**Background**

We supply assemblies to a large maker of humanoid robots. Its next robot needs a right hand with forearm that can use tools, bags and switches made for people. The product is a dexterous five-finger robot hand, built as one unit with its wrist and forearm. It is a premium assembly, but the customer reopens the price every year, so cost must keep falling at a steady volume of 10,000 a year.

**Goals**

- 25 axes of motion, forearm roll and wrist included, 20 of them driven separately.
- Every fingertip presses with 20 N.
- Four hooked fingers hold a 30 kg load that hangs still, in line with the forearm.
- The fingers close from flat to fist within 0.5 s.
- The wrist bends at least 40 degrees forward and back, and the forearm rolls at least 80 degrees each way.
- All five fingertips sense touch.
- Key parts last 1.5 million cycles.

**Constraints**

- It bolts to a robot flange to ISO 9409-1-50-4-M6: four M6 on a 50 mm circle, 31.5 mm centring bore, 6 mm dowel.
- At most 550 mm from that flange to the longest fingertip, and 220 mm from wrist to fingertip.
- Palm at most 95 mm wide without the thumb; forearm at most 125 mm wide.
- Mass 1.9 kg in all, of which at most 450 g beyond the wrist, since the arm must swing it.
- Supply 24 V DC, rated at 190 W; RS-485 to the host.
- The host's emergency stop cuts motor power while the electronics stay alive.
- No cable outside the skin, where it could snag.
- Dry indoor use.

## Design

**What the forces mean at the joints**

With a straight finger, the middle of the fingertip lies 90 mm from the knuckle, so 20 N asks for 1.8 N m there. The hook load is 75 N a finger. It rests about 22 mm from the knuckle, which asks for 1.7 N m. The two cases are nearly equal, so one size of drive serves both. At the wrist the hook load acts 22 mm in front of the axis: 300 N x 22 mm = 6.6 N m.

The 25 axes are four in each finger, five in the thumb, one that arches the palm, two in the wrist and the forearm's roll. Each digit's end joint follows its middle joint, which leaves 20 drives.

**Motors that don't fit the hand's mass**

Seventeen drives serve digits and palm. Motor, screw, bearings and force sensor of one weigh 24.6 g, so in the hand they would take 17 x 24.6 = 418 g of the 450 g, before any finger exists. They go into the forearm and pull through tendons.

A winch on each motor is the obvious drive. For 386 N on a 4 mm drum radius it needs 1,540 N mm from a 10 mm gearhead. A screw of 1 mm lead needs 386 / 2π = 61 N mm before losses. The screw wins.

**The cylinder**

A motor of 6 N mm peak, a 16:1 gearhead and a 3 mm roller screw give 6 x 16 x 0.64 x 2π = 386 N. At 32,000 rpm the rod moves 33 mm/s. Closing a knuckle by 90 degrees on a 6.5 mm pulley takes 10.2 mm, or 0.31 s. A 27:1 gearhead would buy force, but take 0.52 s.

Two 3 x 8 mm thrust bearings, good for 930 N, stand on both sides of a rib in the barrel. Each cylinder is 12 mm across. Nineteen stand in five columns and four rows, and the twentieth place carries the palm's cable.

**One tendon or two**

Two tendons on every joint would send 34 conduits through the wrist. Grasping needs force one way only, so 11 axes have one tendon and a return spring. The four finger spreads and the thumb's abduction and rotation are loaded both ways, so their second tendon turns round an idler under the guide plate. That makes 23 conduits.

The tendon is 0.8 mm polyethylene braid. Its knots keep 550 N against the 386 N pull, or 454 N at the arch and at the thumb's abduction and rotation. A sprung plunger in each single tendon's rod takes up slack.

**A cage against the tendons' pull**

Tendons pull the cylinders toward the guide plate, where their conduits push back. Two 4 mm plates of 7075 aluminium, two cast side rails and four pillars close this loop, so the shells carry none of it. A pillar bears an estimated 1,100 N; 5 mm across and 133 mm long, it buckles at about 4,900 N with its ends held.

**Hinges 14.4 mm wide**

Each finger hinge has a 3 mm hardened pin, pressed into the fork, and two flanged steel-backed PTFE bushes in the tongue. Forks are milled to 11.6 mm and tongues to 9.9 mm, which leaves 0.1 mm beside each flange. A crossed cord on equal 4.5 mm radii makes the end joint follow, and a brass eccentric trims it.

**A wrist with a hole through it**

All conduits and the palm's cable pass the wrist's centre, where bending changes their length least. A hollow steel cross, 14 mm open inside, takes the 24 lines in five rows.

One cylinder for each wrist axis would need 6,600 / 13 = 508 N for the hook load, of the 650 N that a 27:1 gearhead gives. Two that share both axes carry at most about 330 N, although the load also lies 10 mm to the side. They give 2 x 650 x 13 mm = 16.9 N m in flexion and 27.6 sideways. Ball-ended links join them to the palm, and a plastic steady takes the links' side force off the rods.

**Roll and the robot's flange**

A bought hollow strain-wave drive gives 3.5 N m rated and 9 peak. Pressing with 20 N at the little fingertip, 67 mm off the axis, needs 1.3. A round adapter is bolted to the robot first; the forearm's skirt goes over it and is held by four M4 screws from the side, so the bolts need no access past the forearm.

**Shapes for 10,000 a year**

- Links, palm frame, rails, base and yoke are die-cast in A380, with 1.2 degrees of draft. Only hinge faces, the rails' ends, the yoke's soles, seats, holes and threads are cut. One first phalanx serves all five digits, 50,000 a year.
- Knuckle blocks, brackets, the thumb's swivel and block, arch link and cross are small and highly loaded. They are injection-moulded in stainless steel.
- Barrels, housings and rods are round, and turned from bar.
- The cylinder plate is stamped. The guide plate's holes lie too close for punches, so it is blanked and drilled.
- Covers, shells and the plug's guard are moulded in PC-ABS, and the two forearm shells are one piece used twice. Pads are nitrile rubber and the cuff is silicone.

**Wires and boards**

Each cylinder has its own board, which closes the position and force loops and takes power and bus by one four-core lead. The main board sits low in the forearm, with the cylinders' sockets facing front and rear. A palm board gathers the five touch arrays. The supply rises through the roll drive's hollow shaft. Motors and logic have separate 24 V rails, and the stop loop opens only the motors'.

**Assembly and service**

The cage is built on the bench. While it is open, each tendon is knotted and screwed into its rod. The guide plate, wrist yoke and cross follow, and the cage goes onto the base. Digits are built from the tip down and fixed to the palm, the thumb by its pin and the fingers by their brackets' screws. The hand is then joined, tendons are threaded, knotted and tensioned, and pads, covers, cuff and shells close it. On the robot, the supply's plug goes in last, and its guard over it. To change a cylinder, the shells come off, the plugs are pulled and the cage is unscrewed. That is slow, and the price of packing 19 drives so closely.

**Check against the brief**

- *Axes:* met, 25 with 20 driven.
- *20 N at every fingertip:* missed with the wrist bent far back or fully forward. Conduit losses leave an estimated 2.1 N m at the finger knuckles, or 23 N. The thumb just reaches 20 N. With 16:1 gearheads the palm arch would hold about 19 N with the little finger fully spread, and sideways the thumb would give about 17. The arch's cylinder and the thumb's two sideways ones therefore have the slower 27:1 gearhead, held to 386 x 20 / 17 = 454 N for the knots. That gives about 22 N at the arch and 20 at the thumb. Four straight fingers pressing together need 14.2 N m at the wrist; bent fully back it has 10.1, or about 14 N a finger, and fully forward 2 x 650 x 10.5 mm = 13.7, or about 19. All this lasts some seconds; about 9 N can be held without end at one finger. The 454 N leave the thumb no margin over 20 N, so its force and the knots must be tested at this pull. Would 14 N with the wrist fully back, and 19 fully forward, do for the buyer?
- *30 kg hook:* missed as a lasting hold. The knuckles bear it for some seconds, at 1.7 of 2.1 N m, but a longer hold overheats the motors. Brakes on the knuckle, middle-joint, thumb and wrist cylinders must carry it; their fit has to be worked out.
- *Closing in 0.5 s:* 0.31 s at running speed for the fingers, and 0.40 s for the thumb's full 70 degrees of abduction, with its slower gearhead; acceleration to be tested.
- *Wrist and roll:* met, 45 and 90 degrees each way, where 40 and 80 are asked. The wrist's axes share their stroke, so at full flexion no side bend is left.
- *Touch:* met, an array in every fingertip.
- *1.5 million cycles:* to be tested, tendons and liners first.
- *Robot flange:* met. The adapter has a 31.48 mm spigot for the 31.5 mm bore, holes for four M6 bolts on a 50 mm circle and a hole for the 6 mm dowel.
- *Sizes:* met. Flange to fingertip 493 mm of 550, wrist to fingertip 196 of 220, palm 83 of 95, forearm 110 of 125 over its screw heads. The plug's guard reaches 69 mm behind the axis; with the forearm rolled by 90 degrees, the two measure 69 + 55 = 124 mm across.
- *Mass:* missed. The estimate is about 2.2 kg against 1.9, and the 19 cylinders are its largest share. The hand itself is estimated at 380 g against 450, to be weighed. Brakes add to the total. Would the buyer accept that, or fewer driven axes?
- *Supply:* met. With every drive at its rating, 19 x 0.37 + 1 = 8.0 A is 193 W plus the boards, slightly over 190. The controller therefore holds the sum to 190 / 24 = 7.9 A, boards included, at the cost of torque. The brakes' current must fit into it too.
- *RS-485:* met; it shares the connector's four signal pins with the stop loop.
- *Emergency stop:* met. On the motors' supply alone, the roll drive's own driver and encoder would go off too, so it has a separate input on the logic rail, fed by a fifth core in its lead.
- *No cable outside:* missed in places. The robot's supply cable plugs into the rear of the arm flange from outside, so a guard on two screws covers it. It takes an angled plug of up to 27 x 16 mm and is open toward the robot, whose own skin must take over the cable there. On the palm side of the digits' joints, between the pads, tendons and sensor leads lie open. Thin, slack rubber webs must cover these joints; the springs must be tested against their drag, and the fully bent joints for room, since their pads almost touch.
- *Dry indoor use:* suits it; the cylinders have no seals.
- *Cost:* not costed. The price at 10,000 a year, and where it can fall each year, must be worked out before release.

Other trade-offs remain. There are no brakes, so without power the hand drops its load, and the host must set it down first. An emergency stop leaves no time for that, so springs must close the new brakes, and a release must free anyone caught. Single-tendon joints open only as hard as their springs. Bent fully back, the wrist keeps 0.6 of its flexion torque. Index and ring finger can touch the palm's rim when they are spread toward the middle finger and fully bent, so the controller keeps them off it.

Brakes and webs aren't in the model that follows. The brakes hold up its release, because a falling load can injure someone.

design.py (build123d, millimetres) builds the pieces and their assembly, and ends with product, the parts list, where each made piece names the folder of its shop programs. Its other words: bodies: what moves as one, the first standing still; joins: how the copies of a body hold; joints: a tree, each at 0 in the pose drawn; loops: pins that close a linkage; couples: gears, screws, belts and cables; springs: their two ends; cables: drawn only; order: each copy with the way it comes from, and how far; show: about six seconds of the product at work; stands: false if it is held, hung or bolted down; mounted: what a wall, door or bench holds; bends: pressed aside as the other moves; part_of: the larger machine; carries: the load of its use; yearly: how many are made in a year; spec: the ratings, loads, sizes and flows of such a product; drives: what moves each axis; tools: tool points with their payload. Part 1 of 4:

FILE: design.py
"""Five-finger tendon hand with its forearm, right hand: 25 axes, 20 of them driven."""
import math
from bisect import bisect
from collections import defaultdict
from functools import cache
from itertools import accumulate, cycle

from build123d import *


DRAFT, STOCK, LEAD_IN, ROOT_R, PLAY = 1.2, 0.3, 0.3, 0.5, 0.2  # degrees; left on cast faces that are milled; chamfer of reamed holes; cast inside corners; in moulded guides
X, Y, Z = Vector(1, 0, 0), Vector(0, 1, 0), Vector(0, 0, 1)
UP = (Align.CENTER, Align.CENTER, Align.MIN)

# The hinge that all digits share: its axis is x, the link runs along z, its back is +y
PIN_D, PIN_L, PIN_TIGHT, PIN_FREE, BUSH_TIGHT, BUSH_PLAY = 3, 15, 0.02, 0.02, 0.03, 0.04
BUSH = (PIN_D, 4.5, 2, 7.5, 0.75)  # bore, outside, width, flange, flange width, which is its wall; 47 MPa at the rated load, of 250 allowed
TONGUE, FORK, TONGUE_R, FORK_R = (3.6, 5.2), (5.5, 7.2), 5.2, 4  # the cheeks' inner and outer faces as cast, and their ends
FORK_FACE, END_PLAY, FACED, FACING_D = 5.8, 0.1, 4.1, 6  # a fork's milled faces; the play at each flange; how far past the axis the cutter goes, and its diameter
TONGUE_FACE = FORK_FACE - END_PLAY - BUSH[4]
WEB, WEB_START, FLOOR = (3.4, 4.8), 7.2, 2.1
STOP, STOP_GAP = 4.2, 0.12  # a tongue's square corner meets the fork's lugs 1.5 degrees past straight
CORD, CONDUIT, WIRE, FLAT_LEAD, LANE = 0.8, 1.6, 0.7, 0.8, 1.9  # the conduits pass the wrist in five rows of lanes
LARGE_R, SMALL_R, CORD_X, SECOND_X = 6.5, 4.5, -2.5, -0.85  # the cords' radii and planes
PULLEY_HALF, GROOVE, RIM, FLANK, HUB_D, PULLEY_BORE = 3.4, 1, 0.4, 0.3, 8, 3.1
FIRST_END, SECOND_START, SECOND_END = CORD_X + GROOVE / 2 + FLANK, SECOND_X - GROOVE / 2 - FLANK, SECOND_X + GROOVE / 2 + FLANK
# Pulleys: radius, grooves, where the rim starts and ends, where the hub ends. At a middle joint the flexor's turns with the middle link, and the coupling cord's stands still beside it.
# The small one's rim runs on to its spring, so that a slack coupling cord finds no bed but the groove.
PULLEYS = {"Large pulley": (LARGE_R, [CORD_X], -PULLEY_HALF, FIRST_END, PULLEY_HALF), "Twin pulley": (LARGE_R, [CORD_X, SECOND_X], -PULLEY_HALF, SECOND_END, PULLEY_HALF),
           "Flexor pulley": (LARGE_R, [SECOND_X], SECOND_START, SECOND_END, PULLEY_HALF), "Coupling pulley": (SMALL_R, [CORD_X], -PULLEY_HALF, FIRST_END, FIRST_END),
           "Small pulley": (SMALL_R, [CORD_X], -PULLEY_HALF, SECOND_END, PULLEY_HALF), "Arch pulley": (SMALL_R, [CORD_X], -PULLEY_HALF, FIRST_END, PULLEY_HALF)}
SPRING_R, LEG, LIGHT_X, STRONG_X, LAST_X = 4.8, 7.6, 0.3, -1.2, 2.9  # the first leg's plane on a light and on a strong spring, and the last leg's
LIGHT, STRONG = (0.6, 4, LIGHT_X, 14.5), (0.75, 5, STRONG_X, 15.2)  # wire, turns, first leg, the legs' slope; 0.18 and 0.35 N mm a degree
# Return springs: coil, and degrees of preload. They lift 9, 25 and 37 N mm, of which a tendon's take-up holds back 4; the digits weigh 7, 14 and 6 N mm about those hinges at most.
# The arch has the last, and a middle joint is opened by the end joint's spring too.
RETURNS = {"Finger": (LIGHT, 50), "Knuckle": (STRONG, 72), "Spread": (STRONG, 105)}
LEG_HOLE, LEG_MOUTH, CORD_HOLE, CORD_MOUTH = 1.2, 1.55, 1.1, 2.3
CONDUIT_SEAT, SEAT_DEPTH, DEEP_SEAT, FERRULE = 2.2, 1.5, 2, (2.16, 2.5, 0.5)  # a seat's depth in steel and in aluminium; the outside, length and end wall of the ferrule that is bonded into it
LEG_Y, WALL_FOOT, MIDDLE_WALL_FOOT, ANCHOR_WALL = WEB[0] - LEG_HOLE / 2, -0.3, -2.1, 2.5
HORN, ANCHOR_Z, EYE_WAY = WEB[1] - WEB[0], 11.2, 1.8  # a tendon runs over the web's round end and down through a hole, and is knotted under it; a pair is knotted together behind one window
ECCENTRIC, THROW, ECCENTRIC_Z = (3.6, 0.9, 5, 0.3), 0.5, 28.7  # waist, its height, flange, its height; it trims the fingertip by 6 degrees each way
SPREAD_PIN_L = 16  # its end stands in the palm frame, and keeps the bracket from turning; the frame's own forks take it too

# Digits
PROXIMAL, MIDDLE, TIP, THUMB_MIDDLE, THUMB_TIP = 38, 27, 33, 33, 30
LIGHT_BEND, KNUCKLE_BEND, FINGER_BEND = 36, 42, 70
KNUCKLE = 2 * WEB_START + FLOOR  # spread axis to knuckle axis
SPREAD_Y, ENTRY_Y, BLOCK_FRONT = 3, -LARGE_R, -9.3  # a tendon leaves its seat on the pulley's tangent
FAIRLEAD, FAIRLEAD_AT, FAIRLEAD_SLANT = (2.6, 3.6), (0.9, -6.9), 18  # the middle joint's conduit slides and tilts in this eye, and bends freely from there to its seat
NOTCH, LEAD_X = (3.1, 4.1), 2.55  # the sensor's lead is laid into the open notch, and runs on in this plane
BULKHEAD, BULKHEAD_Y = (19, 22.5), -2.6
BRACKET_HALF, BRACKET_EAR, BRACKET_SCREW = 4.6, 8.4, -10.5
THUMB_REACH, THUMB_EYE, SWIVEL_WAY, SWIVEL_POST = FORK_FACE + FLOOR + WEB_START, (CORD_X + SECOND_X) / 2, 1.4, (6.2, 1.9)  # a post's distance from the middle, and its half width
SWING_WAY = (3, 6.9, 71, 3.2)  # width, radius, end and floor of the arc in which the thumb's conduits swing through the swivel's neck
PROXIMAL_SCREWS = ((0, 15), (0, 23.5))
SIDE_SCREWS = {"Side screw": (-1.4, 25), "Long side screw": (1.3, 8.5)}  # y, z on the inner side of the thumb's base cover
TIP_SCREWS = ((-2.9, 12.4), (2.9, 12.4), (0, 27.5))
THUMB_SCREWS = tuple((x, z) for z in (12.5, 21.5) for x in (-3.4, 3.4))
COVER_WALL, COVER_FLOOR, SEAM, TIP_PLATE, TIP_WALL = 1.1, 1, 0.15, 1.5, (10, 11.5)
PEG_D, PEG_TIGHT, PEG_X, COVER_RIB, COLLAR = 2, 0.1, 1.7, 14, (3.2, 1)  # a middle cover's pegs and first rib; the collars under a tip cover's screws
# Hoods that close the gap over a bent hinge: inner radius, half width, arc, slots
HOODS = {"tip": (5.5, 4.4, 40, (-1.6, 1.6)), "thumb middle": (7.2, 6.2, 44, ()), "thumb tip": (6.6, 5.6, 42, ())}
SENSOR, SENSOR_Z = (8, 0.6, 14), 18  # tactile array
# Covers: length, half width at the root and at the end, height, edge radius, screws
COVERS = {"proximal": (PROXIMAL, 8.6, 8.6, 8.4, 5, PROXIMAL_SCREWS), "middle": (MIDDLE, 8.6, 8.6, 8.4, 5.7, ()),
          "tip": (TIP, 8.55, 7.3, 8.2, 4.6, TIP_SCREWS), "thumb base": (PROXIMAL, 12.4, 10.2, 13.6, 7.5, PROXIMAL_SCREWS),
          "thumb middle": (THUMB_MIDDLE, 9.6, 10, 10.4, 7.5, ()), "thumb tip": (THUMB_TIP, 10, 8, 8.8, 5, THUMB_SCREWS)}
DOME, DOME_RIM, DOME_DROP, TIP_DROP = 9.5, 5.7, 2.8, 1.4  # the thumb's base cover is domed over its hinge and falls toward its end; so do the fingertips
# Pads: from, to, half width at the root and at the end, height, edge radius
PADS = {"proximal": (13, PROXIMAL - 6.3, 8, 8, 8, 3.6), "middle": (6.2, MIDDLE - 6.2, 7.7, 7.7, 7.7, 3.3), "tip": (6.2, TIP, 7.9, 7.2, 7.8, 5),
        "thumb base": (11, PROXIMAL - 7.2, 11, 10, 9.6, 5), "thumb middle": (7.2, THUMB_MIDDLE - 7.2, 9.5, 9.8, 9.2, 4.6), "thumb tip": (6.4, THUMB_TIP, 9.5, 8, 9, 6)}
PAD_GROOVE, PAD_KEYS, PAD_SKIRT = (3, 1.9), ((13.6, BULKHEAD[0]), (BULKHEAD[1], 27.6)), (6.9, 2)  # half width, depth; from, to; outside, height
PAD_LIPS, LIP_SEAM = {"proximal": PADS["proximal"][1] - 2.8, "tip": PADS["tip"][0] + 2.8}, (0.7, 0.3)  # a seam sets off a lip at the joint's end of these pads; its width and depth

# Palm, heights from the wrist's flexion axis
FINGERS = {"index": (21.5, 78.5, 0), "middle": (3.5, 82.5, -8.5), "ring": (-17, 72.5, -13), "little": (-38.5, 57.5, -15.5)}  # spread axis x, z; fan
CURLS = {"index": (0, 0), "middle": (KNUCKLE_BEND, FINGER_BEND), "ring": (LIGHT_BEND, FINGER_BEND), "little": (LIGHT_BEND, FINGER_BEND)}
THUMB_AT, ARCH_AT, LUG = Vector(16, 0.4, 33), Vector(-24, 6.8, 30), (FORK[0], SPREAD_PIN_L / 2)
# Rows: z, from x, to x, depth of the palm side, its hollow, depth of the back
PALM = [(3, -30.5, 27.5, 15, 0, 15.5), (13, -36.5, 30.5, 18, 0, 18), (26, -43.5, 33, 18.5, 2.5, 21), (40, -48.5, 33, 17.5, 4.5, 21),
        (53, -50, 33, 16, 4.5, 19), (69, -50, 33, 14.5, 3, 17.3), (93, -50, 33, 13.5, 0.5, 16.5)]
PALM_WALL, PALM_FOOT, PALM_FULL, HOLLOW_X, HOLLOW_WIDE = 1.6, 6, (3.6, 4.5), -4, 15
PALM_TOP = [(-60, 48), (-49.5, 53.5), (-46, 61), (-33, 65), (-28.5, 78), (-12.5, 82), (-6, 88.5), (12, 89.5), (26, 89), (42, 79)]
PALM_FRONT_TOP = [*PALM_TOP[:2], (-46, 56.5), (-24, 67), (-23.5, 79), *PALM_TOP[5:]]  # the palm side leaves room for the little finger as the arch closes
THENAR = [(45, 15), (4, 18), (-9.5, 23), (-10.5, 46), (0, 50), (12, 52), (26, 68), (45, 71)]
# The window's edge is raised under the thumb and at the index finger's root
THENAR_LIPS, LIP_HIGH = [[(-14.5, 20), (2, 15), (16, 14.2), (27.5, 14), (27.5, 22), (-12.5, 26)], [(13, 60), (16.5, 68.7), (28.5, 72.6), (28.5, 56), (16, 54)]], 0.5
PATCH_AT, PATCH, PATCH_TILT, PATCH_PITCH, PATCH_HIGH = (-26.5, 43.5), (9.5, 17), 18, 3.2, 1.4
PALM_SCREWS, BOSS_D, BOSS_Y = [(-28.7, 12), (21, 11)], 4.6, -7
TIE_SCREWS, TIE_Y, TIE_GRIP = [(-23.5, 53.5), (8.5, 64.5)], -1, 10.3  # from the back, through the frame into the palm cover
PLATE = (SPREAD_Y + FORK[1], SPREAD_Y + FORK[1] + 1.6)  # the frame's back plate
ARCH_ENTRY, ARCH_WALL = 8.4, 4.5  # the arch's conduit comes over the main rib
ARCH_WEB, ARCH_KNOT = (8.8, 12), 13.4  # from the arch's axis: the faces of the web between its cheeks, past the spring's leg, and the tendon's knot
ARCH_STOP = -26.8  # the frame's edge, which the arch link's plate meets 2 degrees past flat
SWING_BOSS, SWING_WINDOW = (2.3, 5.9, 1), (2, 9.5, 13, 24)  # the conduits that swing the thumb pass the window, and enter two bosses from the back: radius, face, floor
PARTING, RIB, MAIN_RIB, BAND_Y, HEAD_ROOM = sum(PLATE) / 2, 1.8, 3.2, 13.7, 2.7  # the plate is thicker in a band behind the knuckles
EDGE_BAND, EDGE_BAND_Y = [(20, 50), (26.4, 50), (26.4, 70), (24, 80), (20, 80)], 12.7  # the band runs on, lower, under the cover's round edge
INDEX_RIBS = [((x, 62.4), (x, 68.8), width, 7.8) for x, width in ((16.5, 4.2), (25.6, 2.4))]  # on both sides of the index bracket's screw
PALM_BOARD, PALM_BOARD_AT, PALM_BOARD_HOLES = (27, 18, 0.8), Vector(10.2, 8.5, 52.4), (-11.3, 11.3)
PALM_SOCKETS = {"little": (-8.4, 5.6), "ring": (0, 5.6), "middle": (8.4, 5.6), "index": (8.4, -5.6), "thumb": (0, -5.6), "wrist": (-8.4, -5.6)}
# The ways through the palm. A finger's: two conduits for the spread, one each for knuckle and middle joint, and the sensor's lead. The thumb's begin with two for
# abduction and two for rotation; the palm's are the arch's conduit and the board's cable. The middle joint's lies in a bow, which gives and takes what the knuckle needs.
PALM_WAYS = {
    "index": [[(7, 4.5, 30), (14, 4, 58)], [(2, 1, 13), (0.5, 3.5, 38), (25.5, -2, 50)], [(5, 5.5, 32), (5.5, 5.5, 40.5), (16.5, -5.5, 75)],
              [(4, -2.5, 10.5), (1.5, 5, 37.5), (16.5, -5.5, 68.5)], [(19.5, 0.5, 47.5)]],
    "middle": [[(-4.5, 1.5, 9), (-3.5, 3.5, 45)], [(-1.5, 3.5, 7), (11.5, 5, 61.5)], [(3, 6, 25), (2, -1.5, 49.5)], [(-3, 8.5, 28.5), (-1.5, 6, 41), (5.5, -6, 67.5)],
               [(17, 2.5, 62), (9, -5.5, 74.5)]],
    "ring": [[(-6, -1.5, 12.5), (-13.5, -7, 27)], [(-11, -6.5, 27.5), (-13, 1, 47)], [(-9.5, -7.5, 28), (-16, -10, 53)], [(-19.5, -11.5, 35), (-20.5, -11.5, 39)],
             [(9, 3.5, 59.5), (-9.5, -5.5, 65)]],
    "little": [[(-10, -4, 14), (-33.5, 1.5, 34)], [(-16.5, -1, 21), (-23, 1, 36.5)], [(-6.5, -3.5, 12.5), (-30, -8.5, 37.5)], [(-4, -5, 9.5), (-31.5, -8, 30)],
               [(0, 2.5, 59), (-7.5, -2, 56.5), (-27.5, -6, 50)]],
    "thumb": [[(7.4, 18, 25.8), (8.8, 16, 32.6)], [(7.6, 14.6, 23.2), (15.8, 18, 30.6), (20.6, 15.2, 34.2)], [(-13.2, -10.4, 34.2), (-14.6, -7.8, 52.8), (-0.6, -5.2, 56.8)],
              [(2.6, -4, 6.4)], [(-6.2, 9, 29.8), (-3, 4.8, 39.4)], [(0.4, 0, 12.2), (-5.4, 7, 32.6), (-4.8, -2, 42)], [(5.6, -3.4, 50.4), (-6, -1.6, 55.4), (-9.8, -1.2, 45.4)]],
    "palm": [[(-3.4, 3, 7.8), (-1.8, -4, 20), (-5.6, -5.4, 25.4)], [(0, 5.5, 14), (0.5, 6.5, 25.5)]]}

# Wrist
SIDE_Z, FLEX_Z = 268, 283
WRIST_BUSH, WRIST_PIN = (6, 8, 5, 12, 1), (6, 5.5, 4, 4, 10, 2)  # as BUSH; shoulder, its length, thread, its length, head, its height
CROSS_HALF, CROSS_WALL, CROSS_LUG, CROSS_BAND = 11, 4, 6, 9
EAR, EAR_R = (CROSS_HALF + END_PLAY + WRIST_BUSH[4], 16.1), 6  # its milled inner face, and its outer
BALL_X, BALL_Y, BALL_D, EYE, EYE_L, BALL_IN, BALL_OUT, BALL_FOOT, BALL_BOSS = 21.2, 13, 8, (10.6, 3), 15, 3.8, 3.6, 7.5, 4
STUD_BALL, STUD_NECK, STUD_L, SOCKET_D, SOCKET_HIGH, SOCKET_LIP = 7, 3.4, 14, 11, 7, 2  # the stud's neck bears only the link's push and pull, 72 MPa at the peak; the lip holds 0.6 of the ball
LINK_D, LINK_THREAD, SHANK_D = 4, 6, 6
YOKE_HALF, YOKE_OUT, YOKE_TIE, YOKE_WAY = 11, 36, (38, 42), 15
YOKE_SCREWS, YOKE_DOWELS = ([(x, y) for x in across for y in (-29.4, 29.4)] for across in ((-5.5, 5.5), (0,)))
CUFF_Z, CUFF_WALL, FULL, CUFF_BEAD = 239, 1.5, 2.6, (0.4, 1.6)
CUFF = [(0, 31.9, 24.4), (6, 31.9, 24.4), (19, 32.4, 24.4), (34, 33.9, 24.6), (48, 35.1, 24.8), (51, 35.2, 24.8)]  # z, half width, half depth

# Forearm. Rows: z, half width, half depth before the face is cut
ARM = [(18, 45, 41), (45, 49.5, 44), (70, 51.7, 46), (100, 52, 48), (125, 50.7, 48.6), (146, 49, 48.6), (185, 44.8, 48.6), (205, 42.5, 47),
       (222, 40.5, 42), (231, 39.3, 36), (238, 38.4, 31.3), (241.5, 37.4, 29.4), (243.5, 35, 27), (244.6, 30, 22.5)]
ARM_WALL, ARM_FOOT, FACE_Y, FACE_R, FACE_SCREW = 1.8, 20, 42, 110, 210
VENTS, VENT_D = (226, 240.5), 1.6
STRIP, STRIP_WALL = [(0, 136), (9, 131), (18, 115), (27, 92), (31, 68), (30, 45), (25, ARM_FOOT + 3)], 2  # y, z
SHELL_SCREWS, STRIP_SCREW, SCREW_Y = (162, 139), 69, 6

# Frame and base
PILOT_D, PILOT_H, BOLT_CIRCLE, DOWEL_D, BOLT_HOLE = 31.5, 5, 50, 6, (6.6, 11, 6.5)  # the tool's side of ISO 9409-1-50-4-M6; a bolt's hole, counterbore and its depth
ADAPTER_D, ADAPTER_H, ADAPTER_BORE, ADAPTER_RECESS, SLIP = 66, 11, 24, (36, 7), 0.04
FLANGE_D, FLANGE_H, FLANGE_FLOOR, SKIRT, SKIRT_ANGLE, SKIRT_SCREW = 76, 21, 2.4, 10.5, 20, (4, 12, 9)
PLUG_THREAD, PLUG_Z, PLUG_FLAT = 14, 11.5, 36  # the supply's plug passes the thread
# The guard over the robot's plug: half width, top, from y, to y; its ears: from x, to x, from z, to z, outer face; its screws' x
GUARD, GUARD_EAR, GUARD_SCREW = (10.8, 22, 37.4, 69), (9.5, 16.2, 7, 16, 37.8), 13.4
DRIVE_Z, DRIVE_D, DRIVE_H, DRIVE_FOOT, DRIVE_CIRCLE, OUTPUT_D, OUTPUT_CIRCLE, DRIVE_BORE = 18, 60, 24, 3, 67, 40, 30, 12
LIFT = PILOT_H + ADAPTER_H + FLANGE_H - DRIVE_Z  # the forearm's heights count from this far above the adapter's spigot
DOWEL_IN = 3  # dowels locate every joint from the adapter to the yoke; each is tight in one piece and a slip fit in the other
DIAMOND = (2.96, 0.8, 30)  # a diamond pin's head, the width of its two lands, and the slant of the flats beside them
BASE_Z, BASE_T, BASE_RIM, BASE_HALF, DECK_Z, GUIDE_Z, PLATE_T = DRIVE_Z + DRIVE_H, 3, 5.2, (43, 22.6), 59, 196, 4
MAIN_BOARD, MAIN_BOARD_Z, MAIN_BOARD_BORE, MAIN_BOARD_HOLES = (67, 56, 1.6), 48.5, 13, [(x, y) for x in (-29.5, 29.5) for y in (-15, 15)]
SOCKET_PITCH, SUPPLY_AT, HOST_AT, ROLL_AT = 11, (-17, 0), (13, 5.4), (13, -5.6)  # the main board's sockets
POSTS = [(x, y) for x in (-39, 39) for y in (-18, 18)]
RAIL_X, RAIL_HALF = (34.5, 39.8), 11
RAIL_SCREWS, RAIL_DOWELS = ([(x, y) for x in (-37, 37) for y in across] for across in ((-7, 7), (0,)))
COLUMNS, ROWS, LEAD_Y, LEAD_SLOT = (-28, -14, 0, 14, 28), (-23, -7, 7, 23), 15.3, (8, 3.6)
PILOTS, PILOT_HOLE = [(-21, 0), (21, 0)], 4  # the stamping die's
WRIST_SPOTS, CABLE_SPOT, CABLE_WAY, LINK_HOLE, CABLE_HOLE = [(-14, 23), (14, 23)], (0, 23), (0, 15), 13, 7.5
TENDON_SPOTS = [(x, y) for y in ROWS for x in COLUMNS if (x, y) not in (*WRIST_SPOTS, CABLE_SPOT)]
# Four pillars between the cylinders keep the two plates apart in the middle of their span, and tie them together against the wrist's push. With 20 N at every fingertip
# the plates close by 0.16, and a pillar bears 1100 N; screwed tight at both ends, it would buckle at four times that.
PILLARS, PILLAR_D, PILLAR_THREAD = [(s * x, y) for x, y in ((7, -17.3), (4, 23)) for s in (-1, 1)], 5, (2.5, 7)
ADJUSTER, ADJUSTER_OUT, ADJUSTER_SEAT = (3, 7, 5, 3.5), 3, (1.7, 3)  # thread, its length, head, its height; how far it is screwed out; the conduit's seat and its depth
NIPPLE, NIPPLE_NECK, NIPPLE_POST, NIPPLE_HEAD = (4.5, 6, 1.2), (3, 1), (3.6, 3.2), (5, 4.8)  # its thread's length, flange, its height; relief, its width; post, its top; head, its top
# The take-up in the rod of each single tendon draws in the 10.2 that a folded joint gives back, with 0.6 to 0.2 N
PLUNGER, TAKE_UP = (2.4, 5, 3.2, 1), (0.2, 3.1, 20, 22)  # stem, its length, head, its height; the spring's wire, outside, coils and free length
STEADY, STEADY_T, STANDOFF, STEADY_SCREWS = [(-17, 26.2), (17, 26.2), (10, 34), (-10, 34)], 3, 25, [spot for spot in YOKE_SCREWS if spot[1] > 0]
SLEEVE, SLEEVE_IN = (SOCKET_D + 0.1, 14, LINK_HOLE - 0.1), 3  # bore, outside at the foot and at the top; how far it stands in the guide plate
# A cylinder that works its joint both ways has a second tendon, which runs down from the rod, round an idler and up to an adjuster of its own
TWO_WAY_SPOTS, SECOND_STEP = [(-28, -23), (-28, -7), (-28, 7), (28, 7), (28, -7), (28, 23)], (7, 8)
IDLER_R, IDLER_W, IDLER_DROP, IDLER_HALF, IDLER_SCREW, IDLER_PEG = 3.6, 2.2, 23.5, 3, 5, -1.5

# Cylinder, heights from its foot
TUBE_D, CELL_H, SPIGOT_D, CELL_SPIGOT, CELL_PEG = 12, 7, 10, 5, (1.5, 4, 2)  # the peg's diameter, radius and length
MOTOR_D, MOTOR_Z, NOSE, MOTOR_SHAFT, MOTOR_BORE = 10, (14, 49), (6, 3), 1.5, 10.05  # heat paste fills the gap round the motor
LEAD_NOTCH, LEAD_ANGLE = 2.5, 45  # the leads come out beside the board, into the corner between two cylinders, and clear of the rails
JOINT_Z, THRUST, THRUST_WASHER, CHAMBER_D = (50, 60), (3, 8, 3.5), 1, 8.05  # F3-8M: 930 N static, against 454 N from a tendon and 650 N from the wrist
CROSS_PIN, CROSS_PIN_R, CROSS_PIN_Z, CROSS_PIN_ANGLES = (2, 3), 3, (10, 53.2), (150, 330)  # they hold sensor, housing and barrel together, and in line for the board
BARREL_BORE, RIB_Z, RIB_BORE, BARREL_TOP = 9.6, 62, 3.6, 101.5
SCREW_D, SCREW_Z, LEAD, NUT_D, NUT_L, STROKE = 3, (53, 93.5), 1, 7, 10, 20
ROD_D, ROD_L, ROD_THREAD, ROD_BORE, ROD_NOSE = 5, 34, 3, 3.3, (4, 0.7, 5.5)  # the thread in its nose, its pitch and its length
GUIDE_IN, GUIDE_OUT, CUSHION = 4, 3, 1
NUT_Z = RIB_Z + THRUST[2] + CUSHION  # the nut's foot with the rod drawn in
SLOT, LUG_H, LUG_R = 2.5, 3, 5.9  # the nut's lug runs in the barrel's slot, at 7 MPa; its magnet passes 2.3 from the Hall sensors, and the next cylinder's 13.7
SLOT_Z = NUT_Z + NUT_L - LUG_H - 0.5  # the centre of the slot's end
GUIDE_PIN, GUIDE_PIN_ANGLE, GUIDE_PIN_R = (1.5, 4), CROSS_PIN_ANGLES[0], 2.8
BOARD_X, BOARD_Z, BOARD_SCREW, BOARD_TONGUE = 6.1, 1, 3.5, (3.5, 4)
BOARD = (BARREL_TOP + GUIDE_OUT - BOARD_Z, 9, 1)
BUS_SOCKET, GAUGE_SOCKET, ENCODER_SOCKET, MOTOR_SOCKET = 8.6, 15.8, 31.6, 39.8  # along the board
FINE, OPEN_AT, MIDWAY = 0.5, 15, 14  # thread pitch; rod out with its joint open; with a two-way joint near its middle
MOTOR_TORQUE, MOTOR_RPM, GEARHEADS = (2.4, 6), 32000, {"Gear motor": 16, "Slow gear motor": 27}  # N mm, rated at 0.37 A and peak at 0.94 A; speed at half the rated torque
TENDON_PULL = 454  # N; the boards hold a tendon's cylinder to it, for the knots
GEARING, LINER, PIVOT = 0.64, 0.06, 0.98  # efficiency of gearhead and roller screw; friction of polyethylene braid in a greased liner; efficiency of a pulley or a hinge's bushes


# ---------------------------------------------------------------- features that many pieces share

def lean(depth, angle=DRAFT):
    return depth * math.tan(math.radians(angle))


def polar(r, angle):
    return r * math.cos(math.radians(angle)), r * math.sin(math.radians(angle))


def box(u0, u1, v0, v1):
    return [(u0, v0), (u1, v0), (u1, v1), (u0, v1)]


def bar(a, b, width):
    """The outline of a rib from a to b."""
    side = (Vector(b) - Vector(a)).normalized().cross(Z) * (width / 2)
    return [tuple(Vector(p) + side * k)[:2] for p, k in ((a, 1), (b, 1), (b, -1), (a, -1))]


def prism(points, axis, start, end, radius=0, taper=DRAFT):
    """An outline on the two other axes, drawn along the axis from start to end; it narrows by the taper. One point: a round of that radius."""
    k = "xyz".index(axis)
    along = (X, Y, Z)[k]
    plane = Plane(along * start, x_dir=(Y, Z, X)[k], z_dir=along * (end - start))
    flat = [tuple(plane.to_local_coords(Vector(*p[:k], start, *p[k:])))[:2] for p in points]
    with BuildPart() as solid:
        with BuildSketch(plane) as outline:
            if len(flat) == 1:
                with Locations(flat[0]):
                    Circle(radius)
            else:
                area = sum(p[0] * q[1] - p[1] * q[0] for p, q in zip(flat, flat[1:] + flat[:1]))
                Polygon(*flat[::1 if area > 0 else -1], align=None)
                if radius:
                    fillet(outline.vertices(), radius)
        extrude(amount=abs(end - start))
        if taper:
            draft(solid.faces().sort_by(Axis(plane.origin, plane.z_dir))[1:-1], plane, taper)
    return solid.part


def pocket(points, axis, start, end, radius=ROOT_R + 0.4):
    """A die's core: a prism with rounded corners and a rounded end."""
    with BuildPart() as core:
        add(prism(points, axis, start, end, radius))
        fillet(core.faces().sort_by(Axis((0, 0, 0), (X, Y, Z)["xyz".index(axis)] * (end - start)))[-1].edges(), ROOT_R)
    return core.part


def parted(points, axis, low, parting, high, radius=0):
    """The same, drafted both ways from the parting."""
    return prism(points, axis, parting, low, radius) + prism(points, axis, parting, high, radius)


def hole(at, along, d, depth, **more):
    return dict(at=[round(v, 3) for v in at], along=[round(v, 5) for v in along], d=d, depth=round(depth, 2), **more)


def tapped(at, along, size, depth):
    pitch = {1.6: 0.35, 2: 0.4, 2.5: 0.45, 3: 0.5, 4: 0.7}[size]
    return hole(at, along, round(size - pitch, 2), depth + 3 * pitch, tap=size, tap_depth=round(depth, 2))


def reamed(at, along, size, depth):
    return hole(at, along, round(size - 0.2, 1), depth, ream=round(size, 2), countersink=round(size + 2 * LEAD_IN, 1))


def in_line(centre, along, size, half):
    """One bore through two cheeks whose outer faces lie half from the centre, with a lead-in on both."""
    last = reamed(Vector(centre) - along * half, along, size, 2 * half + 1 + size / 2)
    return [hole(Vector(centre) + along * half, -along, last["d"], 3 + size / 2, countersink=last["countersink"]), last]


def seated(seat, depth, beyond):
    """A conduit's seat and its cord's hole. seat: the plane of its floor, whose z is the cord's line, so that the cord touches no edge."""
    start = seat.origin - seat.z_dir * depth
    return [hole(start, seat.z_dir, CONDUIT_SEAT, depth), hole(start, seat.z_dir, CORD_HOLE, depth + beyond)]


def knot_hole(at):
    return hole(at, -Y, CORD_HOLE, 2.4, countersink=CORD_MOUTH)


def fairlead(at, along):
    """An eye through a block's floor, flared on both sides."""
    d, mouth = FAIRLEAD
    return [hole(Vector(at) + along * (FLOOR * k), along * (1 - 2 * k), d, FLOOR + 1, countersink=mouth) for k in (0, 1)]


def facing(centre, along, up, face, sweep=6, reach=FACED):
    """Both cheeks of a hinge are milled in one set-up, by a cutter that points down between or beside them.
    Gives the hinge's plane, the distance of the cutter's two passes from the middle, their half length, and their depth past the axis."""
    return Plane(centre, x_dir=along, z_dir=up), face + (FACING_D if face == TONGUE_FACE else -FACING_D) / 2, sweep, reach


def faced(facings):
    """What those cutters take away."""
    with BuildPart() as cuts:
        for plane, offset, sweep, reach in facings:
            with BuildSketch(plane.offset(-reach)):
                with Locations((-offset, 0), (offset, 0)):
                    SlotCenterToCenter(2 * sweep, FACING_D, rotation=90)
            extrude(amount=2 * reach + 2)
    return cuts.solids()


def aim(y, z, radius=LARGE_R):
    """The way from that point along the tangent to a pulley on the x axis."""
    slant = math.asin(radius / math.hypot(y, z)) - math.atan(abs(y / z))
    return Vector(0, math.copysign(1, y) * math.sin(slant), math.cos(slant))


def dowel_hole(at, along, depth, tight=False):
    return reamed(at, along, PIN_D - PIN_TIGHT if tight else PIN_D + PIN_FREE, depth)


def drill(holes):
    """Cuts the holes into the piece that is being built."""
    bores = [(h, h.get("ream", h["d"]), h["depth"]) for h in holes]
    threads = [(h, h["tap"], h["tap_depth"]) for h in holes if "tap" in h]
    for group in filter(None, (bores, threads)):
        add([Solid.make_cylinder(d / 2, depth + 0.2, Plane(h["at"], z_dir=h["along"]).offset(-0.2)) for h, d, depth in group], mode=Mode.SUBTRACT)
    for h in filter(lambda h: "countersink" in h, holes):
        wide, narrow = h["countersink"] / 2 + 0.3, h["d"] / 2 - 0.1
        add(Solid.make_cone(wide, narrow, wide - narrow, Plane(h["at"], z_dir=h["along"]).offset(-0.3)), mode=Mode.SUBTRACT)


def machined(casting, holes, cuts=()):
    with BuildPart() as piece:
        add(casting)
        for cut in cuts:
            add(cut, mode=Mode.SUBTRACT)
        drill(holes)
    return piece.part


def turned(*profile):
    """A round piece about z from its outline of (diameter, z)."""
    with BuildPart() as piece:
        with BuildSketch(Plane.XZ):
            Polygon(*[(d / 2, z) for d, z in profile], align=None)
        revolve(axis=Axis.Z)
    return piece.part


def row_at(rows, z):
    """The row at z, on curves that pass through the given rows and never overshoot them."""
    rates = [[(v - u) / (b[0] - a[0]) for u, v in zip(a, b)] for a, b in zip(rows, rows[1:])]
    slopes = [rates[0], *([2 * p * q / (p + q) if p * q > 0 else 0 for p, q in zip(a, b)] for a, b in zip(rates, rates[1:])), rates[-1]]
    k = min(max(bisect([r[0] for r in rows], z) - 1, 0), len(rows) - 2)
    h = rows[k + 1][0] - rows[k][0]
    t = (z - rows[k][0]) / h
    return [(1 + 2 * t) * (1 - t) ** 2 * a + t * (1 - t) ** 2 * h * p + t * t * (3 - 2 * t) * b + t * t * (t - 1) * h * q
            for a, b, p, q in zip(rows[k], rows[k + 1], slopes[k], slopes[k + 1])]


def arch(z, x0, x1, depth, full, hollow=0, y=0, spans=16):
    """Half a section, from x1 over the crown at depth to x0. full: 2 is an ellipse, 5 nearly square. Its sides lean in by the draft."""
    half, side, fine = (x1 - x0) / 2, lean(abs(depth), 1.5), []
    for k in range(401):
        cos, sin = polar(1, k * 180 / 400)
        rise = abs(sin) ** (2 / full) if 0 < k < 400 else 0
        x = x0 + half + (half - side * rise) * math.copysign(abs(cos) ** (2 / full), cos)
        fine.append(Vector(x, y + rise * (depth + hollow * math.exp(-((x - HOLLOW_X) / HOLLOW_WIDE) ** 2)), z))
    run = [0, *accumulate((b - a).length for a, b in zip(fine, fine[1:]))]
    spots = [(bisect(run, s := run[-1] * k / spans) - 1, s) for k in range(1, spans)]
    points = [fine[0], *(fine[i] + (fine[i + 1] - fine[i]) * ((s - run[i]) / (run[i + 1] - run[i])) for i, s in spots), fine[-1]]
    ways = [Vector(-side, way * depth, 0).normalized() * (run[-1] / spans) for way in (1, -1)]
    return Edge.make_spline(points, ways, parameters=list(range(spans + 1)), scale=False)


def half_section(*sizes, **more):
    edge = arch(*sizes, **more)
    return Wire([edge, Edge.make_line(edge @ 1, edge @ 0)])


def oval(z, half, depth):
    return Wire([arch(z, -half, half, way * depth, FULL, spans=12) for way in (1, -1)])


# ---------------------------------------------------------------- links of the digits: phalanges die-cast, blocks and brackets moulded in steel

def cheek_section(half, top, corner=0):
    """The end view of a link: drafted both ways from the hinge's plane, with its back corners taken off."""
    right = [(half - lean(7), -7), (half, 0), (half - lean(top - corner), top - corner)] + ([(half - corner, top)] if corner else [])
    return right + [(-x, y) for x, y in right[::-1]]


def channel(half, z0, z1, top, round_end=False):
    """The core's steel between the cheeks; z0 and z1 hold at the web's underside."""
    back = lean(7 + WEB[0])
    return (pocket if round_end else prism)(box(-half - lean(7), half + lean(7), z0 - back, z1 + back), "y", -7, top)


def horn(half, z=WEB_START, radius=HORN):
    """The cavity's steel that rounds the web's end for a cord."""
    with BuildPart() as steel:
        with BuildSketch(Plane.YZ):
            Polygon(*box(WEB[1] - radius, 9, 0, z + radius), align=None)
            with Locations((WEB[1] - radius, z + radius)):
                Circle(radius, mode=Mode.SUBTRACT)
        extrude(amount=half + 1, both=True)
        add(prism(box(-half, half, -1, z + radius + 1), "y", WEB[1] - radius, 9, taper=-DRAFT), mode=Mode.INTERSECT)
    return steel.part


def cover_pegs(length):
    return [(x, (COVER_RIB + length - WEB_START - 1) / 2) for x in (-PEG_X, PEG_X)]


def link_cores(length, cheeks):
    """They leave a wall at each spring's leg and, in a fork link, the stop lugs and the bulkhead for the middle joint's conduit."""
    first = WEB_START + ANCHOR_WALL
    fork = cheeks == FORK
    with BuildPart() as cores:
        add(channel(cheeks[0], -9, WEB_START, WEB[0]))
        add(channel(cheeks[0], -9, STOP + STOP_GAP, 12))
        add(channel(cheeks[0], length - WEB_START, length + 9, WEB[0] if fork else 12))
        for z0, z1 in ((first, BULKHEAD[0]), (BULKHEAD[1], length - first)) if fork else ((first, length),):
            add(channel(cheeks[0], z0, z1, WEB[0], round_end=True))
        for z in (WEB_START, length - first) if fork else (WEB_START,):
            add(channel(cheeks[0], z - 2, z + ANCHOR_WALL + 2, WALL_FOOT if fork else MIDDLE_WALL_FOOT))
        if fork:
            add(channel(cheeks[0], length - STOP - STOP_GAP, length + 9, 12))
            add(channel(TONGUE[0], length - WEB_START, length + 9, 12))
            for spot in (*PROXIMAL_SCREWS, (CORD_X, ECCENTRIC_Z)):
                add(prism([spot], "y", WEB[0] + 1, 1.4, 2), mode=Mode.SUBTRACT)
        else:
            z = cover_pegs(length)[0][1]
            add(prism(box(-9, 9, z - 1.9, z + 1.9), "y", WEB[0] + 1, 2.2), mode=Mode.SUBTRACT)
    return cores.part


def cast_link(length, cheeks):
    """A channel that is open to the palm side: forks at both ends, or tongues that carry the bushes."""
    end = FORK_R if cheeks == FORK else TONGUE_R
    with BuildPart() as link:
        with BuildSketch(Plane.YZ):
            with Locations((0, 0), (0, length)):
                Circle(end)
            rise = [(FORK_R, 0), (WEB[1], 3)] if cheeks == FORK else [(FORK_R, 0), (FORK_R, 5), (WEB[1], 6.5)]  # a hood passes over the tongues
            Polygon((-FORK_R, 0), *rise, *[(y, length - z) for y, z in rise[::-1]], (-FORK_R, length), align=None)
            if cheeks == TONGUE:
                Polygon((0, 0), (0, -STOP - lean(TONGUE_R)), (TONGUE_R, -STOP), (TONGUE_R, 0), align=None)
        extrude(amount=cheeks[1] + 1, both=True)
        section = cheek_section(cheeks[1], WEB[1] + 0.1, 1) if cheeks == FORK else cheek_section(cheeks[1], 6)
        add(prism(section, "z", -9, length + 9, taper=0), mode=Mode.INTERSECT)
        add(link_cores(length, cheeks), mode=Mode.SUBTRACT)
        add(horn(TONGUE[0] - lean(WEB[0])), mode=Mode.SUBTRACT)
    return link.part


def pin_hole(centre, along=X, half=FORK[1]):
    return in_line(centre, along, PIN_D - PIN_TIGHT, half)


def bearing_seats(centre, along=X):
    return in_line(centre, along, BUSH[1], TONGUE_FACE)


def leg_holes(at, along, depth):
    """For a spring's leg; the point of a larger drill leaves a lead-in."""
    return [hole(at, along, LEG_MOUTH, 0.2), hole(at, along, LEG_HOLE, depth)]


def bulkhead_seat():
    along = aim(BULKHEAD_Y, BULKHEAD[1] - PROXIMAL)
    return Plane((SECOND_X, BULKHEAD_Y, BULKHEAD[1]), z_dir=along).offset(DEEP_SEAT - (BULKHEAD[1] - BULKHEAD[0]) / along.Z)


def link_facings(length, cheeks):
    return [facing((0, 0, z), X, up, FORK_FACE if cheeks == FORK else TONGUE_FACE) for z, up in ((0, -Z), (length, Z))]


def proximal_holes():
    """The conduit's seat is drilled from the knuckle's end, and its cord's hole from the other."""
    seat, deep = bulkhead_seat(), BULKHEAD[0] - WEB_START + DEEP_SEAT + 1
    return [*pin_hole((0, 0, 0)), *pin_hole((0, 0, PROXIMAL)), *leg_holes((LAST_X, LEG_Y, WEB_START), Z, ANCHOR_WALL + 0.9),
            *leg_holes((LIGHT_X, LEG_Y, PROXIMAL - WEB_START), -Z, ANCHOR_WALL + 0.9), knot_hole((CORD_X, WEB[1], ANCHOR_Z)),
            hole(seat.offset(-deep).origin, seat.z_dir, CONDUIT_SEAT, deep), hole(seat.offset(DEEP_SEAT).origin, -seat.z_dir, CORD_HOLE, DEEP_SEAT + 1),
            *[tapped((x, WEB[1], z), -Y, 1.6, 4.2) for x, z in PROXIMAL_SCREWS], tapped((CORD_X, WEB[1], ECCENTRIC_Z), -Y, 1.6, 4.2),
            *[tapped((FORK[1], *spot), -X, 1.6, 2.2) for spot in SIDE_SCREWS.values()]]


def make_proximal_link():
    return machined(cast_link(PROXIMAL, FORK), proximal_holes(), faced(link_facings(PROXIMAL, FORK)))


def coupling_slant(length):
    """The coupling cord crosses the middle link from the back to the palm side."""
    return math.degrees(math.asin(2 * SMALL_R / length))


def middle_holes(length):
    crossing = round(lean(length / 2 - WEB_START - ANCHOR_WALL / 2, coupling_slant(length)), 1)
    return [*bearing_seats((0, 0, 0)), *bearing_seats((0, 0, length)), *[hole((x, WEB[1], z), -Y, PEG_D - 0.2, 4.2, ream=PEG_D, countersink=PEG_D + 0.4) for x, z in cover_pegs(length)],
            hole((CORD_X, crossing, WEB_START), Z, 2, ANCHOR_WALL + 0.9), *leg_holes((LAST_X, LEG_Y, WEB_START), Z, ANCHOR_WALL + 0.9), knot_hole((SECOND_X, WEB[1], ANCHOR_Z))]


def make_middle_link(length=MIDDLE):
    return machined(cast_link(length, TONGUE), middle_holes(length), faced(link_facings(length, TONGUE)))


def make_thumb_middle_link():
    return make_middle_link(THUMB_MIDDLE)


def tip_cores():
    return channel(FORK[0], -9, WEB_START, WEB[0]) + channel(FORK[0], -9, WEB_START - 1, 12) + channel(4.2, 0, TIP_WALL[0], WEB[0], round_end=True)


def cast_tip_link(length, screws):
    """A fork and a flat blade, on which the tactile array and the fingertip lie. A screw's collar takes the coupling cord's eye."""
    end, narrow = length - 2.2, 1.25 / TIP
    outline = [(s * (FORK[1] - narrow * z), z) for s, z in ((1, -9), (1, end), (-1, end), (-1, -9))]
    with BuildPart() as link:
        with BuildSketch(Plane.YZ):
            Circle(FORK_R)
            Polygon((0, 0), (FORK_R, 0), (WEB[1], 3), (WEB[1], TIP_WALL[1]), (TIP_PLATE, TIP_WALL[1] + 1), (TIP_PLATE, length), (0, length), (0, 7), (-2.8, 2.8), align=None)
        extrude(amount=FORK[1] + 1, both=True)
        add(prism(cheek_section(FORK[1], WEB[1] + 0.1, 1.3), "z", -9, length, taper=0), mode=Mode.INTERSECT)
        add(parted(outline, "y", -6, 0, 6, 4.2), mode=Mode.INTERSECT)
        add(prism(box(-1, 1, TIP_WALL[0], screws[-1][1]), "y", 0.5, WEB[1]))
        for z in sorted({z for _, z in screws}):
            wide = max(x for x, at in screws if at == z) + 2
            add(prism(box(-wide, wide, z - 2, z + 2), "y", 0.5, WEB[1], 1.9))
        add(tip_cores(), mode=Mode.SUBTRACT)
        add(horn(FORK[0] - lean(WEB[0])), mode=Mode.SUBTRACT)
        add([prism([spot], "y", WEB[1] - 0.5, WEB[1] + COLLAR[1], COLLAR[0] / 2) for spot in screws])
    return link.part


def tip_holes(screws):
    return [*pin_hole((0, 0, 0)), *[tapped((x, WEB[1] + COLLAR[1], z), -Y, 1.6, 6.6) for x, z in screws]]


def tip_facings():
    return [facing((0, 0, 0), X, -Z, FORK_FACE)]


def make_tip_link():
    return machined(cast_tip_link(TIP, TIP_SCREWS), tip_holes(TIP_SCREWS), faced(tip_facings()))


def make_thumb_tip_link():
    return machined(cast_tip_link(THUMB_TIP, THUMB_SCREWS), tip_holes(THUMB_SCREWS), faced(tip_facings()))


def cheek_pair(axis, centre, faces, radius, root, z, stop=False):
    """Two cheeks that stand across the axis, from the parting at z = root to round ends about the height z."""
    way = 1 if z > root else -1
    grow = lean(abs(z - root))
    with BuildPart() as pair:
        for s in (1, -1):
            across = sorted((centre + s * (faces[0] - grow), centre + s * (faces[1] + grow)))
            add(prism(box(*across, -9, 9) if axis == "x" else box(-9, 9, *across), "z", root, z + way * 9))
        with BuildSketch(Plane.YZ if axis == "x" else Plane.XZ):
            with Locations((0, z)):
                Circle(radius)
            Polygon((-radius, z), (-radius - grow, root), (radius + grow, root), (radius, z), align=None)
            if stop:
                Polygon((0, z), (radius, z), (radius - lean(STOP), z + STOP), (0, z + STOP), align=None)
        extrude(amount=20, both=True, mode=Mode.INTERSECT)
    return pair.part


def eye_way(x, y):
    """A window in a block's floor, whose ends are half round: two tendons come up through it, and are knotted together behind it."""
    mid, reach = KNUCKLE / 2, EYE_WAY / 2 + FLOOR / 2
    with BuildPart() as window:
        with BuildSketch(Plane.XZ.offset(-y)):
            Polygon(*box(x - reach, x + reach, WEB_START - 0.1, WEB_START + FLOOR + 0.1), align=None)
            with Locations((x - reach, mid), (x + reach, mid)):
                Circle(FLOOR / 2, mode=Mode.SUBTRACT)
        extrude(amount=EYE_WAY / 2, both=True)
    return window.part


def mould_knuckle_block():
    """Two crossed tongues on a floor: the spread axis below, the knuckle axis above."""
    mid, side, back, front = KNUCKLE / 2, TONGUE_R + 0.3, SPREAD_Y + TONGUE[1] + 0.4, BLOCK_FRONT
    floor = [(-4.4, front), (NOTCH[0] - 1.6, front), (NOTCH[0], front + 1), (NOTCH[0], -side), (NOTCH[1], -side), (NOTCH[1], ENTRY_Y - 1), (4.9, ENTRY_Y - 1), (side, -side),
             (side, back), (-side, back), (-side, -side)]
    with BuildPart() as block:
        add(parted(floor, "z", WEB_START, mid, WEB_START + FLOOR))
        add(eye_way(0, SPREAD_Y - CORD_X), mode=Mode.SUBTRACT)
        add(cheek_pair("x", 0, TONGUE, TONGUE_R, mid, KNUCKLE, stop=True))
        add(cheek_pair("y", SPREAD_Y, TONGUE, TONGUE_R, mid, 0))
    return block.part


def block_facings(y):
    """Of two crossed tongues; the lower one's middle lies at y."""
    return [facing((0, 0, KNUCKLE), X, Z, TONGUE_FACE), facing((0, y, 0), Y, -Z, TONGUE_FACE)]

def knuckle_seat():
    return Plane((CORD_X, ENTRY_Y, WEB_START + SEAT_DEPTH), z_dir=Z)


def knuckle_holes():
    return [*bearing_seats((0, 0, KNUCKLE)), *bearing_seats((0, SPREAD_Y, 0), Y), *seated(knuckle_seat(), SEAT_DEPTH, 1.5), *fairlead((*FAIRLEAD_AT, WEB_START), Z),
            *leg_holes((STRONG_X, LEG_Y, WEB_START + FLOOR), -Z, 3)]


def make_knuckle_block():
    return machined(mould_knuckle_block(), knuckle_holes(), faced(block_facings(SPREAD_Y)))


def swivel_seats():
    """The tendons that roll the thumb come in from above and from below, and cross under their pulley."""
    return [Plane((x, s * (SWIVEL_POST[0] + FLOOR - SEAT_DEPTH), KNUCKLE - LARGE_R), z_dir=-Y * s) for x, s in ((CORD_X, 1), (SECOND_X, -1))]


def mould_thumb_swivel():
    """Two crossed tongues like a knuckle block's, with a post on each side for a conduit's seat. A gusset makes up for the arc that is milled from the front neck."""
    mid, side, (near, half) = KNUCKLE / 2, TONGUE_R + 0.3, SWIVEL_POST
    end = near + FLOOR + 0.1
    floor = [(side, side), (CORD_X + half + 0.3, end), (CORD_X - half - 0.3, end), (-side, side), (-side, -side), (SECOND_X - half - 0.3, -end), (side, -end)]
    with BuildPart() as swivel:
        add(parted(floor, "z", WEB_START, mid, WEB_START + FLOOR))
        add(eye_way(SWIVEL_WAY, -CORD_X), mode=Mode.SUBTRACT)
        add(cheek_pair("x", 0, TONGUE, TONGUE_R, mid, KNUCKLE))
        add(cheek_pair("y", 0, TONGUE, TONGUE_R, mid, 0))
        add(prism([(-TONGUE_R + 1, mid), (-TONGUE_R + 1, KNUCKLE - FACED - 0.2), (-TONGUE_R, KNUCKLE - FACED - 0.2), (0.3 - end, WEB_START + FLOOR), (0.3 - end, mid)], "x", *TONGUE, taper=0))
        for seat in swivel_seats():
            across = sorted(-seat.z_dir.Y * y for y in (near, near + FLOOR))
            add(prism(box(seat.origin.X - half, seat.origin.X + half, *across), "z", mid, seat.origin.Z + half))
    return swivel.part


def swing_cut():
    """In along an arc about the thumb's axis, and straight out along the floor."""
    width, radius, end, floor = SWING_WAY
    y, z = polar(radius, -end)
    with BuildPart() as cut:
        with BuildSketch(Plane((floor, 0, KNUCKLE), x_dir=Y, z_dir=X)):
            SlotArc(Edge.make_three_point_arc(*(polar(radius, -end * k / 2) for k in range(3))), width)
            with Locations(((y + radius) / 2, z)):
                SlotCenterToCenter(radius - y, width)
        extrude(amount=3)
    return cut.part


def swivel_holes():
    return [*bearing_seats((0, 0, KNUCKLE)), *bearing_seats((0, 0, 0), Y), *[h for seat in swivel_seats() for h in seated(seat, SEAT_DEPTH + 0.1, 1.5)]]


def make_thumb_swivel():
    return machined(mould_thumb_swivel(), swivel_holes(), [*faced(block_facings(0)), swing_cut()])


def mould_knuckle_bracket():
    """The fork of the spread axis, with an ear for each of its two conduits. Its back is milled flat for the palm frame."""
    mid, front = -WEB_START - FLOOR / 2, SPREAD_Y - FORK[1] - 0.3
    seat = SPREAD_Y - CORD_X
    half = [(BRACKET_HALF, front), (BRACKET_HALF, -1), (BRACKET_EAR, seat - 1.6), (BRACKET_EAR, seat + 1.6), (BRACKET_HALF, PLATE[0] - 0.6), (BRACKET_HALF, PLATE[0] + STOCK)]
    with BuildPart() as bracket:
        add(parted(half + [(-x, y) for x, y in half[::-1]], "z", -WEB_START - FLOOR, mid, -WEB_START))
        add(cheek_pair("y", SPREAD_Y, (FORK[0], FORK[1] + 0.1), FORK_R, mid, 0))
        add(prism(box(-2.6, 2.6, 4.2, PLATE[0] + STOCK), "z", mid, BRACKET_SCREW - 2.5))
    return bracket.part


def bracket_seats():
    return [Plane((x, SPREAD_Y - CORD_X, SEAT_DEPTH - WEB_START - FLOOR), z_dir=Z) for x in (-LARGE_R, LARGE_R)]


def bracket_holes():
    return [*pin_hole((0, SPREAD_Y, 0), Y), *[h for seat in bracket_seats() for h in seated(seat, SEAT_DEPTH, 1.5)], tapped((0, PLATE[0], BRACKET_SCREW), -Y, 2.5, 7)]


def bracket_facings():
    return [facing((0, SPREAD_Y, 0), Y, Z, FORK_FACE)]


def make_knuckle_bracket():
    return machined(mould_knuckle_bracket(), bracket_holes(), [prism(box(-9, 9, -15, 6), "y", PLATE[0], PLATE[0] + 1, taper=0), *faced(bracket_facings())])


def mould_thumb_block():
    """A fork on the axis that rolls the thumb (x), whose front lug carries the tongue of the base flexion axis."""
    front, far = FORK_FACE + FLOOR, WEB_START + FLOOR
    with BuildPart() as block:
        add(parted(box(-FORK[1] - 0.1, -FORK[0], -5, far), "y", -FORK_R, 0, FORK_R))
        with BuildSketch(Plane.YZ):
            Circle(FORK_R)
            Polygon(*box(-FORK_R, FORK_R, 0, far), align=None)
        extrude(amount=9, both=True, mode=Mode.INTERSECT)
        add(parted(box(-FORK[1] - 0.1, front, WEB_START, far), "y", -FORK_R, 0, WEB[1]))
        add(parted(box(FORK[0], front, -TONGUE[1] - 0.1, far), "y", -TONGUE_R, 0, TONGUE_R))
        add(prism(box(FORK[0], front, -TONGUE[1] - 0.1, TONGUE[1] + 0.1), "y", 0, -BLOCK_FRONT))
        add(prism(box(FORK[0] - 1, front + 1, *NOTCH), "y", TONGUE_R + 0.3, 10, taper=-DRAFT), mode=Mode.SUBTRACT)
        for s in (1, -1):
            with BuildPart(mode=Mode.ADD):
                add(parted(box(front - 1, THUMB_REACH + 9, *sorted((s * TONGUE[0], s * TONGUE[1]))), "y", -6, 0, 6))
                with BuildSketch():
                    with Locations((THUMB_REACH, 0)):
                        Circle(TONGUE_R)
                    Polygon(*box(front - 1, THUMB_REACH, -TONGUE_R, TONGUE_R), align=None)
                    Polygon((THUMB_REACH, 0), (THUMB_REACH, -TONGUE_R), (THUMB_REACH + STOP, -TONGUE_R), (THUMB_REACH + STOP + lean(TONGUE_R), 0), align=None)
                extrude(amount=9, both=True, mode=Mode.INTERSECT)
    return block.part


def thumb_block_facings():
    return [facing((0, 0, 0), X, -Z, FORK_FACE, 10), facing((THUMB_REACH, 0, 0), Z, X, TONGUE_FACE)]


def thumb_block_seat():
    return Plane((FORK_FACE + SEAT_DEPTH, LARGE_R, CORD_X), z_dir=X)


def thumb_block_holes():
    """The two tendons that roll it are knotted together outside the eye in its bridge."""
    eye = [hole((THUMB_EYE, 0, z), Z * way, EYE_WAY, 3, countersink=EYE_WAY + 1.4) for z, way in ((WEB_START + FLOOR, -1), (WEB_START, 1))]
    return [pin_hole((0, 0, 0))[-1], *bearing_seats((THUMB_REACH, 0, 0), Z), *seated(thumb_block_seat(), SEAT_DEPTH, 1.5), *fairlead((FORK_FACE, -FAIRLEAD_AT[1], FAIRLEAD_AT[0]), X),
            *leg_holes((FORK_FACE + FLOOR, -LEG_Y, STRONG_X), -X, 3), *eye]


def make_thumb_block():
    return machined(mould_thumb_block(), thumb_block_holes(), faced(thumb_block_facings()))


# ---------------------------------------------------------------- covers and pads of the digits, moulded

def pebble(z0, z1, half0, half1, foot, top, edge, inset=0, drop=0):
    """A drafted block on a tapering plan, from y = foot to y = top, with its top edge rounded; drop lowers the top toward z1."""
    way, grow = math.copysign(1, top), (half1 - half0) / (z1 - z0) * inset
    a, b = half0 - inset + grow, half1 - inset - grow
    with BuildPart() as solid:
        add(prism([(-a, z0 + inset), (a, z0 + inset), (b, z1 - inset), (-b, z1 - inset)], "y", foot, top - way * inset, edge + 0.7 - inset))
        if drop:
            split(bisect_by=Plane((0, top - way * (inset + 0.01), z0), z_dir=(0, -way * (z1 - z0), -drop)))
        fillet(solid.faces().sort_by(Axis.Y)[-1 if way > 0 else 0].edges(), edge - inset)
    return solid.part


def cover_keep(kind):
    """All that lies above a cover's rim. The rim rises over each pin, and leans out to the ends."""
    length, skirt = COVERS[kind][0], 0.1 - FORK_R
    root = -3.5 if kind in ("proximal", "thumb base") else SEAM
    rim = [(16, -DOME - 9), (DOME_RIM, -DOME - 9), (DOME_RIM, -5.5)] if kind == "thumb base" else [(16, root - 0.2)]
    if "tip" in kind:
        rim += [(2, root + 0.4), (2, 3), (0.1, 6), (0.1, length + 20), (16, length + 20)]
    else:
        rim += [(2, root + 0.4), (2, 3.5), (skirt, 7), (skirt, length - 7), (2, length - 3.5), (2, length - SEAM - 0.4), (16, length - SEAM + 0.2)]
    return prism(rim, "x", -30, 30, taper=0)


def cover_hood(kind, solid=False):
    """Slides under the cover before it; solid: with all that lies over it."""
    radius, half, arc, slots = HOODS[kind]
    with BuildPart() as hood:
        with BuildSketch(Plane.YZ):
            if solid:
                Rectangle(32, 32)
            else:
                Circle(radius + COVER_WALL)
            Circle(radius, mode=Mode.SUBTRACT)
        extrude(amount=half, both=True)
        for x in () if solid else slots:
            add(prism(box(x - 0.5, x + 0.5, -9, -0.6), "y", -17, 17, taper=0), mode=Mode.SUBTRACT)
        add(prism(box(-9, 9, -polar(radius, arc)[1], 1.4), "y", 0, 16, taper=0), mode=Mode.INTERSECT)
    return hood.part


def cover_body(kind, inset=0):
    """A cover as a solid that runs on past its open ends."""
    length, half0, half1, top, edge, _ = COVERS[kind]
    slope, over = (half1 - half0) / length, edge + 6
    start, end = -DOME if kind == "thumb base" else -over, length if "tip" in kind else length + over
    drop = DOME_DROP * (end - start) / (length - start) if kind == "thumb base" else 0
    return pebble(start, end, half0 + slope * start, half0 + slope * end, 0 if "tip" in kind else -FORK_R, top, edge, inset, drop)


def cover_seat(kind):
    """The height at which a cover's bosses stand on its link."""
    return WEB[1] + COLLAR[1] * ("tip" in kind)


def side_seat(y, z):
    """Where a side screw's head lies on the thumb's base cover."""
    length, half0, half1, *_ = COVERS["thumb base"]
    return Vector(round(half0 + (half1 - half0) * z / length, 1), y, z)


def cover_holes(kind):
    return [hole(side_seat(*spot), -X, 1.8, 5.5) for spot in SIDE_SCREWS.values() if kind == "thumb base"]


def make_cover(kind):
    return machined(mould_cover(kind), cover_holes(kind))
